**Kick-off: 50-place microscope slide box**

Teaching and pathology labs need a lidded box to store and carry glass slides without chipping or mixing them. It is an everyday, inexpensive product: cost matters more than finish. Plan for 60,000 a year, in several colours.

**Slides**
- 50 slides to ISO 8037-1 or 3 x 1 inch: 75 to 76.2 x 25 to 26 x 1 to 1.2 mm.
- Each has its own place, never touches its neighbour, and stays there if the shut box is turned over.
- Cushion the edge that a slide rests on. Leave at least 8 mm of glass above its place for finger and thumb.
- Inside, a written index with a 30 x 6 mm space per slide. On top, room for a 60 x 20 mm label.

**Box**
- At most 230 x 100 x 40 mm over everything, and 160 g empty.
- Ten full boxes stack without sliding off each other.
- The lid stays attached, opens past upright and stays open by itself. The empty box must not tip over then.

**Closure**
- One thumb releases it with 3 to 10 N. A push of 10 N or less shuts it.
- Shut, it withstands a 30 N upward pull at the lid's front edge.

**Surroundings**
- Indoors, 5 to 40 °C. Keep out room dust; no liquid or vapour seal is needed.
- The outside is wiped with water or 70% ethanol.

**Maker**
A plastics moulder with a hand-assembly bench. Its moulds can have side slides but no lifters, and no steel blade under 1 mm thick.

---

**Which way the glass stands**

The size limits nearly settle the layout. On their short edges the slides need 76 mm of height, and I have 40. Two rows of 25 on their long edges need 152 mm of width, and I have 100. Turned a quarter, those rows leave under 3.8 mm per slide. Flat, only eight fit side by side in 230 mm, so 50 slides need seven layers, and most of them would be buried. One row on the long edge fits: 26 mm high, about 76 mm wide, and up to roughly 4.5 mm of length per slide.

I stack the heights from the bottom: 2 mm floor, 1 mm cushion, 26 mm slide, 1.2 mm headroom, 0.3 mm index card and 2 mm ceiling. That makes 32.5 mm. I split it into an 18 mm base and a 14.5 mm lid, so the slides stand well out of the open base. A 21 mm base would bare only 5.5 mm at the ends of the shortest slide, where 8 mm is asked.

**Fifty grooves**

Two facing rows of 51 ribs, moulded with the base, make the slots. A 1.2 mm slide needs a loose slot, but a 1 mm slide must not lean onto its neighbour. I take 1.6 mm at the foot, opening to about 1.85 mm at the top through half a degree of draft. Over the 13 mm of rib that guides it, a 1 mm slide has about 0.73 mm of sideways freedom, so it leans about 3 degrees. Its top edge then reaches some 1.65 mm from the slot's centre. At a pitch of 4.05 mm the half pitch is 2.025 mm, so two slides leaning together stay about 0.75 mm apart.

The slot ends are 77.3 mm apart at the floor, which leaves 1.1 mm for the longest slide. The ribs are 2.45 mm thick only on a short land that guides the glass. They thin to 1.4 mm at the nose, and thin again toward the wall to limit sink marks. Their tops are bevelled to lead the slide in.

The cushion is a 1 mm cork sheet, 200.2 x 64.5 mm, between the rib rows. The slide's ends overhang it and hang 1 mm above the plastic floor, level with the top of the R1 corner at the wall. With a thinner sheet, a slide pushed to one end could rest on that corner.

**Shut hard, opened softly**

A plain snap tab is the cheapest closure, but one that is pulled open lets go at the pull it can hold. It cannot hold 30 N and also open at 10 N. The hold and the release must act in different directions, so I use a sprung slider in a pocket on the front wall. Its hook catches a peg in the lid, and the thumb moves it sideways.

The barb overlaps the peg by 1.2 mm. The button is 8.6 mm wide in an 11.4 mm window, which gives 2.8 mm of travel and leaves the barb 1.6 mm clear of the peg. The barb's underside slopes 10 degrees. A pull on the lid would push the hook sideways with 0.18 of its force, but friction resists twice, at the peg and where the button bears on the window's upper edge. It locks at any friction coefficient above about 0.09.

The hook's neck is 3 x 2 mm. With 30 N at the barb's tip, 2.9 mm from the neck's centre, the stress is 30 x 2.9/3 + 30/6 = 34 MPa, about half of acetal's yield.

The spring is 0.4 mm stainless wire, 2.5 mm outside, with 22 active coils, so about 1.1 N/mm. Fitted at 14 mm from 17.5 mm free, it pushes 3.9 N at rest and 6.9 N at full travel. With pocket friction I expect 4.4 to 8 N at the thumb. For shutting, the peg pushes the hook's sloping head aside. At 5.2 N of spring force, a 35 degree slope and friction of 0.2, that takes 5.4 N, and I allow 7 N with drag in the pocket.

The slider and button are separate acetal pieces, because one piece could not enter the pocket from above and also stand out through the window. The button snaps in from outside and then keeps the slider in place.

**Hinge and open lid**

A living hinge would save pins, but it calls for polypropylene. That shrinks about 1.5% against 0.6% for ABS, which on a 208 mm shell with close slots and a fitted rim invites bowing. It also gives no definite stop. I choose ABS shells, coloured through, and two bought stainless pins, ISO 2338, 2 x 24 mm, a length to confirm with the supplier.

The axis lies 1.4 mm behind the rear wall and 1.8 mm below the seam. At 110 degrees the flat backs of the lid's lugs land on ledges under the base's knuckles. The lid's weight is then behind the axis and holds it there. The pins are loose in 2.05 mm bores in the lid and 2.2 mm in the base. A press fit would leave the lugs under standing stress, which is unwise in ABS that is wiped with ethanol. Instead each pin stops at a shoulder, and a heat stake closes the bore behind it.

**Rim, stack and labels**

A lip on the base, 1.5 mm high all round, enters the lid with 0.2 mm of play and makes dust turn a corner. Raised to 4.5 mm along the rear it would shield the hinges better, but hide 3 mm more glass. On the lid, four corner ridges 1.4 mm high fit inside the feet of the box above, with 0.3 mm of play. The feet reach out to 77 mm across, to steady the open box. The index card is 203.4 x 78.4 mm, enough for five columns of ten. A low frame on top takes the label.

**Moulding and putting together**

At 60,000 a year, all four plastic pieces are injection moulded. Ribs and pocket open along the pull, and the steel blades that form the slots are 1.6 mm thick at their tips, above the 1 mm limit. Side slides form the thumb window and the hinge bores. The peg is undercut, and without lifters it needs a loose core, loaded by hand each shot. That is my most expensive choice. The slider and button need only two-plate moulds. The slider's spring slot is 2.7 mm wide, which beside the 1.5 mm spring pilot would leave only 0.6 mm of steel, under the moulder's 1 mm limit. Along the pilot the slot therefore widens to 3.5 mm, which gives (3.5 - 1.5)/2 = 1 mm of steel on each side. Cork and card are cut on steel-rule dies, and the spring is coiled.

Assembly runs in this order:
1. Press the cork onto the floor.
2. Put the spring on the slider and push both down into the pocket. The slider's ramp compresses the spring.
3. Hold the slider to the right and snap the button in through the window.
4. Glue the card into the lid.
5. Mesh the hinges, slip in the pins from the outer ends and stake the lugs.
6. Cycle the lid and latch, and try a slide in several slots.

**Against the memo**

- Slides: all listed sizes fit 50 separate slots, and neighbours stay apart while the box is upright. Met.
- Turned over: a slide can drop 1.2 to 2.2 mm, and the slots are 14 mm deep above the cork. Raised by that drop, slides can lean further, but two leaning together still stay about 0.2 mm apart at nominal sizes. Slots only 0.06 mm too wide would use that up, so they stay in place, but clear of each other isn't shown: the slots need a tighter tolerance or taller ribs.
- Grip: 11 mm of the shortest slide stands above the ribs. In a full box the fingers must take the ends, where 2 + 1 + 25 - 18 - 1.5 = 8.5 mm is bare, with 0.5 mm to spare for thin cork. Met at both ends, but for the front of the two middle slides: there the hook stands 4.8 - 1.5 = 3.3 mm above the lip, and only 5.2 mm of glass shows over it. That misses the 8 mm: hook and peg must sit 2.8 mm lower, or the buyer be asked about these two places. Two things are to be tried: a thumb on those two slides, and the lid's swing, since its front rim passes 82.9 mm from the hinge axis and the top corner of a 26 mm slide reaches 82.6 mm.
- Cushioned edge: cork carries it. Chipping in transport is to be tested.
- Index: 40 x 7.8 mm per slide. Label: 72 x 26 mm in the larger field. Both met.
- Size: 208 x 90.5 x 35.3 mm over hinges, button, feet and ridges. Met.
- Mass: I estimate 140 g; to be weighed.
- Stack: nine full boxes of up to 440 g put 39 N on the bottom lid. At 10 N per corner, at most 9 mm from the wall and spread over a 13.5 mm leg, the ceiling sees about 10 MPa, a quarter of ABS's yield, and the ridges stop sliding. Met, but the ceiling's creep under a stack left standing is still to be worked out.
- Open lid: it stays at 110 degrees. About 53 g of lid acts 31 mm outside the feet, against 85 g acting 38 mm inside them. Met.
- Thumb and shutting forces: 4.4 to 8 N and about 7 N by working; to be tested.
- 30 N pull: the hook holds by working. I estimate that hook and peg start to yield near 60 N; the whole path, with the strip of wall above the window, is to be tested.
- Dust: to be tested. The thumb window leaves 2.8 mm open beside the button, and at the hinges the lip stands only 0.3 mm higher than the notches in the lid.
- Temperature and wiping: ABS softens near 85 °C and, where little stress stands in it, takes a wipe with water or 70% ethanol. Met, except that the staked lugs keep some stress and are to be tested. Acetone and xylene attack it.
- Colours: met by pigment in the shells.
- Cost: not costed, above all the hand time for the loose core.

Two weak spots remain. The open stop acts at most 4 mm from the axis while the lid reaches 87 mm, so a push on the lid's edge is multiplied more than twenty times. I estimate damage near 20 N, so a hand must support the lid while someone writes on the card. And the thumb must hold the button until the lid has risen 4 degrees, or the hook catches again. Neither is settled: the stop must bear farther from the axis, and the buyer must say whether a thumb that holds while the other hand lifts will do.

design.py (build123d, millimetres) builds the pieces and their assembly, and ends with product, the parts list, where each made piece names the folder of its shop programs. Its other words: bodies: what moves as one, the first standing still; joins: how the copies of a body hold; joints: a tree, each at 0 in the pose drawn; holds_by: the pair that keeps a setting, or hand, or load; stops: copies that meet at the end of a range; followers: pushed along until they touch; springs: their two ends; order: each copy with the way it comes from, and how far; show: about six seconds of the product at work; set: formed after fitting; yearly: how many are made in a year; spec: the ratings, loads, sizes and flows of such a product.

FILE: design.py
"""Microscope slide box, 50 places: ABS base and lid, cork liner, index card and a sprung thumb latch."""
from math import cos, radians, sin, tan

from build123d import *


# Shells; heights count from the base's underside
LENGTH, WIDTH = 208, 83
BASE_H, LID_H = 18, 14.5  # the seam lies low enough to bare 8.5 of the shortest slide's ends
CORNER_R, EDGE_R, INNER_R, ROOT_R = 2.5, 2, 0.8, 0.5
WALL, LID_WALL = 2.7, 1.5
FLOOR, CEILING = 2, 2
FLOOR_R, ROOM_R = FLOOR / 2, 1.2  # the base's inside corners, along the floor and upright
DRAFT, CORE_DRAFT = 1, 0.5
PLAY = 0.2
RIM_LEAD = 0.3  # leads the lid's rim over the lip
LIP_INSET, LIP_H = LID_WALL + PLAY, 1.5
LIP_LEAD = 0.5  # leads a slide's ends past the lip

# Slide slots, for slides of 75 to 76.2 x 25 to 26 x 1 to 1.2 (ISO 8037-1): 1.6 wide at the foot and 1.85 at the top, 77.3 between bottoms
SLOTS, PITCH, SLOT_W = 50, 4.05, 1.6
RIB_TOP, RIB_T, RIB_R, CREST, RIB_LEAD = 17, 1.4, 0.6, 0.9, 1
LAND_FROM, LAND_TO = 2, 3.5  # between these depths from its nose a rib swells to the slot's standard width, to keep slides apart
AISLE = 65.5  # between the two rows of ribs, at the floor

# Liner and index card
CORK_T, CARD_T = 1, 0.3  # each with its glue
SHEET_GAP, SHEET_R = 0.8, 0.5
CORK_L, CORK_W = LENGTH - 2 * (WALL + FLOOR_R + PLAY), AISLE - 2 * ROOT_R
CARD_L, CARD_W = LENGTH - 2 * (LID_WALL + SHEET_GAP), WIDTH - 2 * (LID_WALL + SHEET_GAP)

# Stacking ridges, feet and label frame
RIDGE_L, RIDGE_W, RIDGE_R, RIDGE_LEG, RIDGE_T, RIDGE_H = 190, 64, 6, 13.5, 1.8, 1.4
RIDGE_END_R = 0.8
FOOT_H, FOOT_GAP, STANCE = 1.4, 0.3, 77
FRAME_L, FRAME_W, FRAME_R, FRAME_T, FRAME_H = 96, 29, 8, 1.2, 0.6
DIVIDER_X = -26

# Hinges
HINGE_X, KNUCKLE_W = 74, 9.5
OPEN = 110
SET_BACK, DROP = 1.4, 1.8  # the axis lies behind and below the seam
HINGE_Y, HINGE_Z = WIDTH / 2 + SET_BACK, BASE_H - DROP
HINGE_W, KNUCKLE_R, BORE, HOLLOW_W, HOLLOW_H = 28, 2.5, 2.2, 6.5, 3
HEEL, HEEL_L = KNUCKLE_R + PLAY, 4  # the lugs' flat backs, from the axis
LEDGE_LAND, LEDGE_Z = 1.5, -6  # the ledge that they stop on
SHUT_OFF = 4  # the ends of ledge and recess lean with the step in the mould's parting
PIN_D, PIN_L, PIN_SUNK, PIN_LEAD = 2, 24, 2.5, 0.3
PIN_HOLE, VENT, STAKE_D, STAKE_DEPTH = 2.05, 1.2, 1.5, 0.8
LUG_W, CHEEK, LUG_FLOOR = (HINGE_W - KNUCKLE_W) / 2 - PLAY, 2.6, 0.5
NOTCH_H = 1.2  # lower than the lip, which covers the notch from inside

# Latch housing; heights count from the seam
HOOD_W, BULGE, HOOD_WALL = 32.5, 2.5, 1.2
HOOD_R, HOOD_EDGE_R = 1.5, 1
HOUSING_H, HOUSING_R = 14, 2.5
FRONT_Y = -WIDTH / 2 - BULGE
POCKET_W, POCKET_D = 30, BULGE - HOOD_WALL + LIP_INSET
POCKET_H = 12
POCKET_Y = FRONT_Y + HOOD_WALL + POCKET_D / 2
WINDOW_W, WINDOW_H, WINDOW_Z = 11.4, 3.2, -4.2
PEG_X, PEG_Y, PEG_W, PEG_H, PEG_R = -2.4, FRONT_Y + HOOD_WALL, 3.2, 1.6, 0.2
PEG_L = 2  # as long as the hook is thick, to bear under nearly all of it
DRAW_DOWN = tan(radians(10))  # the self-locking slope on which the barb draws the peg down
STAY_T = 1  # a rib that hangs the peg from the ceiling

# Latch slider, at rest
TRAVEL, SLIDE_PLAY = 2.8, 0.1
PLATE_X0, PLATE_X1, PLATE_T = -13.5, 11.9, 1.3
BACK_TOP, RAMP = -1.5, 4.5
HOOK_X, HOOK_W, HOOK_H, HOOK_T = PEG_X + PEG_W / 2 + PLAY, 3, 4.8, 2
BARB, BARB_LAND, BARB_GAP = 1.4, 0.6, 0.05
BEVEL_H, BEVEL_D = 1.5, 0.5  # leads the hood's rim past the hook

# Thumb button
BUTTON_X, BUTTON_W, BUTTON_H, BUTTON_PROUD = -TRAVEL / 2, WINDOW_W - TRAVEL, 3, 0.8
BUTTON_T = POCKET_Y - PLATE_T - FRONT_Y + BUTTON_PROUD
BUTTON_RIBS, GROOVE_R = 8, 0.3
PRONG_T, PRONG_BARB, PRONG_TIP, SLIT_W, SLIT_D = 0.8, 0.35, 0.5, 1, 1.2
TENON_W, WEB_T = 2.5, 1.5  # the web is the slider's thickness between the prongs; tenon and gate scar lie sunk behind it

# Latch spring
SPRING_D, WIRE, COILS, SPRING_FREE, SPRING_FITTED, SPRING_Z = 2.5, 0.4, 22, 17.5, 14, -8.5
PILOT_D, PILOT_L = 1.5, 3
PILOT_SLOT = PILOT_D + 2  # leaves the mould 1 mm of steel on each side of the pilot
SPRING_END = POCKET_W / 2 + SPRING_Z * tan(radians(CORE_DRAFT))  # on the pocket's end wall
SEAT_X = SPRING_END - SPRING_FITTED

HINGES = [(-HINGE_X, 0), (HINGE_X, 0)]
FROM_MIN = (Align.CENTER, Align.MIN)


def corner_ridges(length, width, radius, height, side_t=RIDGE_T):
    """Four L-shaped ridges with round ends, at the corners of a rounded rectangle, standing on z = 0."""
    with BuildPart() as ridges:
        with BuildSketch() as plan:
            RectangleRounded(length, width, radius)
            RectangleRounded(length - 2 * RIDGE_T, width - 2 * side_t, radius - RIDGE_T, mode=Mode.SUBTRACT)
            Rectangle(RIDGE_L - 2 * RIDGE_LEG, WIDTH, mode=Mode.SUBTRACT)
            Rectangle(LENGTH, RIDGE_W - 2 * RIDGE_LEG, mode=Mode.SUBTRACT)
            ends = plan.vertices().group_by(lambda v: round(abs(v.X), 3))[0] + plan.vertices().group_by(lambda v: round(abs(v.Y), 3))[0]
            fillet(ends, RIDGE_END_R)
        extrude(amount=height)
        fillet(ridges.edges().group_by(Axis.Z)[-1], RIDGE_T / 3)
    return ridges.part


def slot_rib():
    """One rib of the rear row: thin at its nose and where it runs into the wall, bevelled at its top to lead the slide in."""
    depth, thin, thick = (WIDTH - AISLE) / 2 - LIP_INSET, RIB_T / 2, (PITCH - SLOT_W) / 2
    side = [(thin, 0), (thick, LAND_FROM), (thick, LAND_TO), (thin, depth)]
    with BuildPart() as rib:
        with BuildSketch(Plane((0, AISLE / 2, FLOOR))) as plan:
            Polygon(*side, *[(-x, y) for x, y in reversed(side)], align=None)
            fillet(plan.vertices().group_by(Axis.Y)[0], RIB_R)
        extrude(amount=RIB_TOP - FLOOR)
        draft(rib.faces().filter_by(Plane.XY, reverse=True), Plane.XY.offset(FLOOR), CORE_DRAFT)
        with BuildSketch(Plane.XZ):
            Polygon((CREST / 2, RIB_TOP), (thick, RIB_TOP - RIB_LEAD), (thick, RIB_TOP), align=None)
            mirror(about=Plane.YZ)
        extrude(amount=-WIDTH, mode=Mode.SUBTRACT)
        # The root is rounded into the floor, below the slide's edge
        with Locations((0, (AISLE + depth) / 2, FLOOR)):
            Box(PITCH, depth + 2 * FLOOR_R, FLOOR / 2, align=(Align.CENTER, Align.CENTER, Align.MAX))
        fillet(rib.faces().filter_by(Plane.XY).sort_by(Axis.Z)[1].inner_wires()[0].edges(), ROOT_R)
        split(bisect_by=Plane.XY.offset(FLOOR))
    return rib.part


def latch_housing():
    """The bulge on the base's front wall."""
    with BuildPart() as housing:
        with BuildSketch(Plane.XY.offset(BASE_H)):
            with Locations((0, FRONT_Y)):
                Rectangle(HOOD_W, BULGE + LIP_INSET, align=FROM_MIN)
        extrude(amount=-HOUSING_H, taper=DRAFT)
        fillet(housing.edges().filter_by(Axis.Y).group_by(Axis.Z)[0], HOUSING_R)
        fillet(housing.faces().sort_by(Axis.Y)[0].edges().sort_by(Axis.Z)[:-1], HOOD_R)
    return housing.part


def when_open(y, z):
    """Where a point of the shut lid lies when it is open, both from the hinge axis."""
    point = Vector(y, z).rotate(Axis.Z, -OPEN)
    return point.X, point.Y


def hinge_bay():
    """The room behind the base that a hinge takes, from the ledge's underside to the seam."""
    bottom, half = HINGE_Z + LEDGE_Z, HINGE_W / 2 + PLAY
    half_top = half + (BASE_H - bottom) * tan(radians(SHUT_OFF))
    with BuildPart() as bay:
        with BuildSketch(Plane.XZ):
            Polygon((-half, bottom), (half, bottom), (half_top, BASE_H), (-half_top, BASE_H), align=None)
        extrude(amount=-WIDTH)
    return bay.part


def base_knuckle():
    """The middle knuckle, flat on top, and the ledge under it that stops the lid's lugs."""
    root, land, tip = -SET_BACK - LIP_INSET - PLAY, when_open(HEEL, HEEL_L - LEDGE_LAND), when_open(HEEL, HEEL_L)
    axis = Plane.YZ.shift_origin((0, HINGE_Y, HINGE_Z))
    with BuildPart() as knuckle:
        with BuildSketch(axis):
            Polygon(land, (root, -HEEL), (root, LEDGE_Z), (tip[0], LEDGE_Z), tip, align=None)
        extrude(amount=HINGE_W, both=True)
        add(hinge_bay(), mode=Mode.INTERSECT)
        with BuildSketch(axis):
            Circle(KNUCKLE_R)
            Polygon((KNUCKLE_R, 0), (0, KNUCKLE_R), (root, KNUCKLE_R), (root, tip[1]), tip, align=None)
            Circle(BORE / 2, mode=Mode.SUBTRACT)
        extrude(amount=KNUCKLE_W / 2, both=True)
        # Cored out from below
        with Locations((0, HINGE_Y, HINGE_Z + LEDGE_Z)):
            Box(HOLLOW_W, 2 * SET_BACK, 2 * HOLLOW_H, mode=Mode.SUBTRACT)
    return knuckle.part


def make_base():
    seam = Plane.XY.offset(BASE_H)
    with BuildPart() as base:
        with BuildSketch(seam):
            RectangleRounded(LENGTH, WIDTH, CORNER_R)
        extrude(amount=-BASE_H, taper=DRAFT)
        fillet(base.edges().group_by(Axis.Z)[0], EDGE_R)
        add(latch_housing())

        # Room for the slides, inside a dust lip
        with BuildSketch(seam):
            RectangleRounded(LENGTH - 2 * LIP_INSET, WIDTH - 2 * LIP_INSET, CORNER_R - LID_WALL + PLAY)
        extrude(amount=LIP_H)
        with BuildSketch(seam) as room:
            RectangleRounded(LENGTH - 2 * WALL, WIDTH - 2 * WALL, ROOM_R)
        extrude(amount=LIP_H, mode=Mode.SUBTRACT)
        extrude(room.sketch, amount=FLOOR - BASE_H, taper=CORE_DRAFT, mode=Mode.SUBTRACT)
        fillet(base.faces().filter_by(Plane.XY).sort_by(Axis.Z)[1].edges(), FLOOR_R)
        chamfer(base.faces().sort_by(Axis.Z)[-1].inner_wires()[0].edges(), LIP_LEAD)
        rib = slot_rib()
        with GridLocations(PITCH, 0, SLOTS + 1, 1):
            add([rib, rib.rotate(Axis.Z, 180)])

        # Latch pocket and thumb window
        with BuildSketch(seam):
            with Locations((0, POCKET_Y)):
                Rectangle(POCKET_W, POCKET_D)
        extrude(amount=-POCKET_H, taper=CORE_DRAFT, mode=Mode.SUBTRACT)
        with Locations((0, FRONT_Y, BASE_H + WINDOW_Z)):
            Box(WINDOW_W, POCKET_D + 2 * HOOD_WALL, WINDOW_H, mode=Mode.SUBTRACT)

        # Hinges: a recess for the lid's lugs, and the knuckle
        with BuildPart(mode=Mode.PRIVATE) as recess:
            with BuildSketch(Plane.YZ):
                with Locations((HINGE_Y, HINGE_Z)):
                    Circle(HEEL)
                    Rectangle(2 * HEEL, DROP, align=FROM_MIN)
            extrude(amount=HINGE_W, both=True)
            add(hinge_bay(), mode=Mode.INTERSECT)
        with Locations(HINGES):
            add(recess.part, mode=Mode.SUBTRACT)
            add(base_knuckle())

        # Feet that fit round the ridges of the box below, and reach out to steady the open box
        out = RIDGE_T + FOOT_GAP
        add(corner_ridges(RIDGE_L + 2 * out, STANCE, RIDGE_R + out, FOOT_H, (STANCE - RIDGE_W) / 2 - FOOT_GAP), rotation=(180, 0, 0))
    return base.part


def lid_lugs(staked):
    """The two lugs of the right hinge: they hold the pin captive, and their flat backs stop the open lid on the base's ledge."""
    top = DROP + LID_H - CEILING / 2
    with BuildPart() as lugs:
        with BuildSketch(Plane.YZ.offset(KNUCKLE_W / 2 + PLAY)) as outline:
            with Locations((HINGE_Y, -DROP)):
                Circle(KNUCKLE_R)
                Polygon((-KNUCKLE_R, 0), (KNUCKLE_R, 0), (HEEL, DROP / 3), (HEEL, HEEL_L + 2 * PLAY), (0, top), (-KNUCKLE_R, top), align=None)
            fillet(outline.vertices().group_by(Axis.Y)[-1].sort_by(Axis.X)[-1], HOOD_EDGE_R)
        extrude(amount=LUG_W)
        # Cored out from above, between two cheeks
        with BuildPart(mode=Mode.SUBTRACT) as hollow:
            floor = Plane.XY.offset(LUG_FLOOR)
            with BuildSketch(floor):
                with Locations(((HINGE_W - LUG_W) / 2, WIDTH / 2 + PLAY)):
                    Rectangle(LUG_W - 2 * CHEEK, 2 * HEEL_L, align=FROM_MIN)
            extrude(amount=LID_H)
            draft(hollow.faces().filter_by(Axis.Z, reverse=True), floor, -DRAFT)
        mirror(about=Plane.YZ)
        # The pin slips in up to a shoulder; a hot tip then stakes the lug's wall into the bore behind it
        with Locations(Plane.YZ.shift_origin((0, HINGE_Y, -DROP)).offset(HINGE_W / 2)):
            CounterSinkHole(PIN_HOLE / 2, PIN_D / 2 + PIN_LEAD, PIN_L + PIN_SUNK, 90)
            Hole(VENT / 2, HINGE_W)
        if staked:
            with Locations((HINGE_W / 2 - PIN_SUNK + (STAKE_D + PLAY) / 2, HINGE_Y, -DROP)):
                with Locations((0, PIN_HOLE / 2, 0)):
                    Cylinder(STAKE_D / 2, 2 * STAKE_DEPTH, rotation=(90, 0, 0))
                with Locations((0, KNUCKLE_R, 0)):
                    Cylinder(STAKE_D / 2, 2 * STAKE_DEPTH, rotation=(90, 0, 0), mode=Mode.SUBTRACT)
    return lugs.part


def make_lid(staked=True):
    """Shut, with its rim on z = 0; its origin is on the hood's inner wall, where the peg stands."""
    top = Plane.XY.offset(LID_H)
    with BuildPart() as lid:
        with BuildSketch():
            RectangleRounded(LENGTH, WIDTH, CORNER_R)
        extrude(amount=LID_H, taper=DRAFT)
        fillet(lid.edges().group_by(Axis.Z)[-1], EDGE_R)

        # Hood over the latch
        with BuildPart() as hood:
            with BuildSketch():
                with Locations((0, FRONT_Y)):
                    RectangleRounded(HOOD_W, 4 * BULGE, HOOD_R, align=FROM_MIN)
            extrude(amount=LID_H, taper=DRAFT)
            fillet(hood.edges().group_by(Axis.Z)[-1], HOOD_EDGE_R)

        # Hollow of the lid and of the hood
        with BuildSketch():
            RectangleRounded(LENGTH - 2 * LID_WALL, WIDTH - 2 * LID_WALL, CORNER_R - LID_WALL)
        extrude(amount=LID_H - CEILING, taper=DRAFT, mode=Mode.SUBTRACT)
        fillet(lid.faces().filter_by(Plane.XY).sort_by(Axis.Z)[1].edges(), ROOT_R)
        chamfer(lid.faces().sort_by(Axis.Z)[0].inner_wires()[0].edges(), RIM_LEAD)
        with BuildSketch():
            with Locations((0, PEG_Y)):
                RectangleRounded(POCKET_W, 3 * BULGE, INNER_R, align=FROM_MIN)
        extrude(amount=LID_H - CEILING, taper=DRAFT, mode=Mode.SUBTRACT)

        # Peg that the latch hooks over, and its stay
        with BuildSketch(Plane.XZ.offset(-PEG_Y)) as peg:
            left, right, ceiling = PEG_X - PEG_W / 2, PEG_X + PEG_W / 2, LID_H - CEILING
            Polygon((left, 0), (right, 0), (right, PEG_H), (PEG_X, PEG_H + PEG_W / 2 * DRAW_DOWN),
                    (PEG_X, ceiling), (PEG_X - STAY_T, ceiling), (left, PEG_H), align=None)
            fillet([*peg.vertices().group_by(Axis.Y)[0], peg.vertices().sort_by_distance((PEG_X, PEG_H))[0]], ROOT_R)
            fillet(peg.vertices().sort_by_distance((right, PEG_H))[0], PEG_R)
        extrude(amount=-PEG_L)

        # Hinges: lugs, and a notch that clears the base's knuckle
        lugs = lid_lugs(staked).translate((HINGE_X, 0, 0))
        add([lugs, lugs.mirror(Plane.YZ)])
        with Locations(HINGES), Locations((0, WIDTH / 2, 0)):
            Box(KNUCKLE_W + 2 * PLAY, 2 * WALL, 2 * NOTCH_H, mode=Mode.SUBTRACT)

        # Label frame and stacking ridges
        with BuildSketch(top):
            RectangleRounded(FRAME_L, FRAME_W, FRAME_R)
            offset(amount=-FRAME_T, mode=Mode.SUBTRACT)
            with Locations((DIVIDER_X, 0)):
                Rectangle(FRAME_T, FRAME_W - FRAME_T)
        extrude(amount=FRAME_H)
        fillet(lid.edges().group_by(Axis.Z)[-1], FRAME_T / 3)
        with Locations(top):
            add(corner_ridges(RIDGE_L, RIDGE_W, RIDGE_R, RIDGE_H))
    return lid.part.translate((0, -PEG_Y, 0), transform=True)


def make_latch():
    """Lying on its back: x along the box, y up from the seam, z toward the thumb."""
    bottom = SLIDE_PLAY - POCKET_H
    with BuildPart() as latch:
        # Plate, backed below its edge to fill the pocket; going in, its ramp rides the pocket's end and loads the spring
        with BuildSketch():
            Polygon((PLATE_X0, BACK_TOP), (PLATE_X0 + RAMP, bottom), (PLATE_X1, bottom), (PLATE_X1, BACK_TOP), align=None)
        extrude(amount=PLATE_T, both=True)
        with Locations((PLATE_X0, BACK_TOP)):
            Box(PLATE_X1 - PLATE_X0, -PLAY - BACK_TOP, PLATE_T, align=Align.MIN)

        # Hook: the peg cams its head aside, and its barb slides home over the peg
        under, back = PEG_H + BARB_GAP, HOOK_X + HOOK_W
        tip = under + BARB * DRAW_DOWN
        with BuildSketch(Plane.XY.offset(PLATE_T)) as hook:
            Polygon((HOOK_X, -PLAY), (back, -PLAY), (back, HOOK_H), (HOOK_X + PLAY, HOOK_H),
                    (HOOK_X - BARB, tip + BARB_LAND), (HOOK_X - BARB, tip), (HOOK_X, under), align=None)
            fillet(hook.vertices().sort_by(Axis.Y)[-3:], BARB_LAND)
            with Locations((HOOK_X + HOOK_W / 2, BACK_TOP)):
                Rectangle(2 * HOOK_W, -PLAY - BACK_TOP, align=FROM_MIN)
            fillet([hook.vertices().sort_by_distance(corner)[0] for corner in ((HOOK_X, under), (HOOK_X, -PLAY), (back, -PLAY))], ROOT_R)
        extrude(amount=-HOOK_T)
        with BuildSketch(Plane.YZ):
            Polygon((HOOK_H - BEVEL_H, PLATE_T), (HOOK_H, PLATE_T - BEVEL_D), (HOOK_H, PLATE_T), align=None)
        extrude(amount=HOOK_W, both=True, mode=Mode.SUBTRACT)

        # Holes for the button's tenon and prongs, and a recess behind them for the barbs
        hole_w, hole_h = PRONG_T + PRONG_BARB + SLIDE_PLAY, BUTTON_H + SLIDE_PLAY
        web_w = BUTTON_W - 2 * PRONG_T - SLIDE_PLAY
        with Locations((BUTTON_X, WINDOW_Z, -PLATE_T)):
            Box(web_w, hole_h, 2 * (2 * PLATE_T - WEB_T), mode=Mode.SUBTRACT)
            Box(TENON_W + SLIDE_PLAY, hole_h, 4 * PLATE_T, mode=Mode.SUBTRACT)
            with GridLocations(web_w + hole_w, 0, 2, 1):
                Box(hole_w, hole_h, 4 * PLATE_T, mode=Mode.SUBTRACT)

        # Slot and pilot for the spring; the slot is wider along the pilot
        with Locations((SEAT_X + SPRING_FITTED / 2, SPRING_Z)):
            Box(SPRING_FITTED, SPRING_D + PLAY, 2 * PLATE_T, mode=Mode.SUBTRACT)
        with Locations((SEAT_X + PILOT_L / 2, SPRING_Z)):
            Box(PILOT_L, PILOT_SLOT, 2 * PLATE_T, mode=Mode.SUBTRACT)
        with BuildSketch(Plane.YZ.offset(SEAT_X)):
            with Locations((SPRING_Z, 0)):
                Circle(PILOT_D / 2)
        extrude(amount=PILOT_L, taper=3 * DRAFT)
    return latch.part


def make_thumb_button():
    """Its back lies on y = 0. Put in through the window, it keeps the slider in its pocket: a tenon bears the loads, and two prongs snap behind the web."""
    outer, inner, catch = BUTTON_W / 2, BUTTON_W / 2 - PRONG_T, WEB_T + SLIDE_PLAY
    with BuildPart() as button:
        with BuildSketch():
            Rectangle(outer, BUTTON_T, align=(Align.MIN, Align.MAX))
            Polygon((inner, 0), (outer, 0), (outer, catch + PRONG_TIP), (inner, catch + PRONG_TIP),
                    (inner - PRONG_BARB, catch), (inner, catch), align=None)
            with Locations((inner - SLIT_W / 2, 0)):
                RectangleRounded(SLIT_W, 2 * SLIT_D, SLIT_W / 2.5, mode=Mode.SUBTRACT)
            mirror(about=Plane.YZ)
            Rectangle(TENON_W, catch + PRONG_TIP, align=FROM_MIN)
            with Locations((0, -BUTTON_T)), GridLocations(BUTTON_W / BUTTON_RIBS, 0, BUTTON_RIBS - 1, 1):
                Circle(GROOVE_R, mode=Mode.SUBTRACT)
        extrude(amount=BUTTON_H / 2, both=True)
    return button.part


def make_latch_spring():
    with BuildPart() as spring:
        with BuildSketch():
            Circle(SPRING_D / 2)
            Circle(SPRING_D / 2 - WIRE, mode=Mode.SUBTRACT)
        extrude(amount=SPRING_FITTED)
    return spring.part


def make_hinge_pin():
    """ISO 2338 plain pin."""
    with BuildPart() as pin:
        Cylinder(PIN_D / 2, PIN_L, align=(Align.CENTER, Align.CENTER, Align.MIN))
        chamfer(pin.edges().filter_by(GeomType.CIRCLE), PIN_D / 10)
    return pin.part


def die_cut(length, width, thickness):
    with BuildPart() as sheet:
        with BuildSketch():
            RectangleRounded(length, width, SHEET_R)
        extrude(amount=thickness)
    return sheet.part


def make_cork_liner():
    return die_cut(CORK_L, CORK_W, CORK_T)


def make_index_card():
    return die_cut(CARD_L, CARD_W, CARD_T)


SEAM_Z, AXIS_Z = FOOT_H + BASE_H, FOOT_H + HINGE_Z
LID_PLACE = Pos(0, HINGE_Y, AXIS_Z) * Rot(-OPEN, 0, 0) * Pos(0, -HINGE_Y, DROP)

if __name__ == "__main__":
    pin = make_hinge_pin()
    assembly = Compound(children=[
        Pos(0, 0, FOOT_H) * make_base(),  # Base-1
        Pos(0, 0, FOOT_H + FLOOR) * make_cork_liner(),  # Cork liner-1
        Pos(0, POCKET_Y, SEAM_Z) * Rot(90, 0, 0) * make_latch(),  # Latch-1
        Pos(BUTTON_X, POCKET_Y - PLATE_T, SEAM_Z + WINDOW_Z) * make_thumb_button(),  # Thumb button-1
        Pos(SEAT_X, POCKET_Y, SEAM_Z + SPRING_Z) * Rot(0, 90, 0) * make_latch_spring(),  # Latch spring-1
        LID_PLACE * Pos(0, PEG_Y, 0) * make_lid(),  # Lid-1
        LID_PLACE * Pos(0, 0, LID_H - CEILING - CARD_T) * make_index_card(),  # Index card-1
        *[Pos(side * (HINGE_X + HINGE_W / 2 - PIN_SUNK), HINGE_Y, AXIS_Z) * Rot(0, -90 * side, 0) * pin for side in (-1, 1)],  # Hinge pin
    ])

BUTTON_AT = [-WINDOW_W / 2, FRONT_Y - BUTTON_PROUD, SEAM_Z + WINDOW_Z + BUTTON_H / 4]
HOOD_AT = list((LID_PLACE * Pos(0, FRONT_Y, LID_H / 2)).position)
RIM_AT = list((LID_PLACE * Pos(-HOOD_W / 3, FRONT_Y + HOOD_WALL / 2, 0)).position)
PIVOTS = [["Hinge pin-1", "Base-1"], ["Hinge pin-2", "Base-1"]]
SLOT_DEPTH = RIB_TOP - FLOOR - CORK_T
UNHOOKED = OPEN - 4  # the lid's angle at which its peg has risen clear of the hook

product = {
    "name": "Microscope slide box, 50 places, cork-lined",
    "yearly": 60000,
    "pieces": {
        "Base": {"folder": "base", "material": "ABS", "finish": "#d0141e plastic"},
        "Lid": {"folder": "lid", "material": "ABS", "finish": "#d0141e plastic", "set": True},
        "Latch": {"folder": "latch", "material": "acetal (POM)", "finish": "white plastic"},
        "Thumb button": {"folder": "thumb_button", "material": "acetal (POM)", "finish": "white plastic"},
        "Latch spring": {"folder": "latch_spring", "material": "stainless steel 304", "finish": "stainless steel"},
        "Cork liner": {"folder": "cork_liner", "material": "cork", "finish": "#d9a872 cork"},
        "Index card": {"folder": "index_card", "material": "card", "finish": "white card"},
        "Hinge pin": {"bought": f"ISO2338 {PIN_D}x{PIN_L}", "material": "stainless steel 303", "finish": "stainless steel"},
    },
    "bodies": {"base": ["Base-1", "Cork liner-1"], "lid": ["Lid-1", "Index card-1", "Hinge pin-1", "Hinge pin-2"], "latch": ["Latch-1", "Thumb button-1"]},
    "joins": [["Cork liner-1", "Base-1", "glue"], ["Index card-1", "Lid-1", "glue"],
              ["Lid-1", "Hinge pin-1", "stake"], ["Lid-1", "Hinge pin-2", "stake"],
              ["Thumb button-1", "Latch-1", "snap"]],
    "joints": [
        {"name": "latch", "type": "slide", "on": "base", "moves": "latch", "at": BUTTON_AT, "axis": [1, 0, 0], "range": [0, TRAVEL]},
        # The latch holds the lid only shut; open, its weight keeps its lugs on the base's ledges.
        # In shutting, the peg cams the latch aside; to open, the thumb must slide it first, since the barb locks itself.
        {"name": "lid", "type": "hinge", "on": "base", "moves": "lid", "at": [0, HINGE_Y, AXIS_Z], "axis": [1, 0, 0], "range": [0, OPEN],
         "holds_by": ["Latch-1", "Lid-1"]},
    ],
    "stops": [{"joint": "latch", "at": 0, "between": ["Thumb button-1", "Base-1"]}, {"joint": "latch", "at": TRAVEL, "between": ["Thumb button-1", "Base-1"]},
              {"joint": "lid", "at": 0, "between": ["Lid-1", "Base-1"]}, {"joint": "lid", "at": OPEN, "between": ["Lid-1", "Base-1"]}],
    "followers": [{"joint": "latch", "between": ["Latch-1", "Lid-1"], "toward": -1}],
    "springs": [{"copy": "Latch spring-1", "from": ["latch", [SEAT_X, POCKET_Y, SEAM_Z + SPRING_Z]], "to": ["base", [SPRING_END, POCKET_Y, SEAM_Z + SPRING_Z]]}],
    "order": [
        {"put": ["Base-1"]},
        {"put": ["Cork liner-1"], "from": [0, 0, 1], "travel": 30},
        {"group": "latch", "steps": [{"put": ["Latch-1"]}, {"put": ["Latch spring-1"], "from": [1, 0, 0], "travel": 15}]},
        {"put": ["@latch"], "from": [0, 0, 1], "travel": 16},
        {"put": ["Thumb button-1"], "from": [0, -1, 0], "travel": 8},
        {"group": "lid", "steps": [{"put": ["Lid-1"]}, {"put": ["Index card-1"], "from": [0, -sin(radians(OPEN)), -cos(radians(OPEN))], "travel": 20}]},
        {"put": ["@lid"], "from": [0, 1, 1], "travel": 20},
        {"put": ["Hinge pin-1"], "from": [-1, 0, 0], "travel": 50},
        {"put": ["Hinge pin-2"], "from": [1, 0, 0], "travel": 50},
    ],
    "show": [{"move": {"lid": UNHOOKED}, "seconds": 1.8}, {"move": {"lid": OPEN}, "seconds": 0.8}, {"move": {"latch": TRAVEL}, "seconds": 0.8},
             {"move": {"lid": UNHOOKED, "latch": TRAVEL}, "seconds": 0.4}, {"move": {"latch": 0}, "seconds": 0.4}, {"move": {"lid": 0}, "seconds": 1.8}],
    "spec": {
        "size": [LENGTH, None, None], "grams": 140,
        "mates": [["Base-1", "slide slot"]], "wetted": [], "range_c": [5, 40],
        "meets": ["water", "ethanol"],  # only as a wipe on the shells; cork and card stay dry
        "acts": [
            {"act": "push thumb button aside", "joint": "latch", "from": 0, "to": TRAVEL, "grip": "Thumb button-1", "at": BUTTON_AT, "hold": "Base-1",
             "by": ["Latch spring-1", ["Latch-1", "Base-1"]], "curve": [[0, 4.4], [TRAVEL, 8]], "source": "worked"},
            # The thumb holds the button aside while the lid's weight is lifted to UNHOOKED; the free swing starts there
            {"act": "swing lid open", "joint": "lid", "from": UNHOOKED, "to": 0, "grip": "Lid-1", "at": RIM_AT, "hold": "Base-1",
             "by": PIVOTS, "curve": [[UNHOOKED, 0.25], [65, 0.12], [38, 0], [0, -0.16]], "source": "worked"},
            {"act": "lower slide into slot", "mate": "slide", "hold": "Base-1", "by": ["glass rubbing on the ribs"],
             "curve": [[0, -0.04], [SLOT_DEPTH - 0.1, -0.04], [SLOT_DEPTH, 1]], "source": "worked"},
            {"act": "lift slide out of slot", "mate": "slide", "hold": "Base-1", "by": ["glass rubbing on the ribs"],
             "curve": [[0, 0.06], [25, 0.05]], "source": "worked"},
            {"act": "shut lid until it clicks", "joint": "lid", "from": 0, "to": OPEN, "grip": "Lid-1", "at": HOOD_AT, "hold": "Base-1",
             "by": [["Lid-1", "Latch-1"], "Latch spring-1", *PIVOTS],
             "curve": [[0, 0.16], [38, 0], [107.3, -0.25], [107.4, 5.2], [108.5, 7], [108.7, 1], [109.8, 1], [OPEN, -0.25]], "source": "worked"},
        ],
    },
}
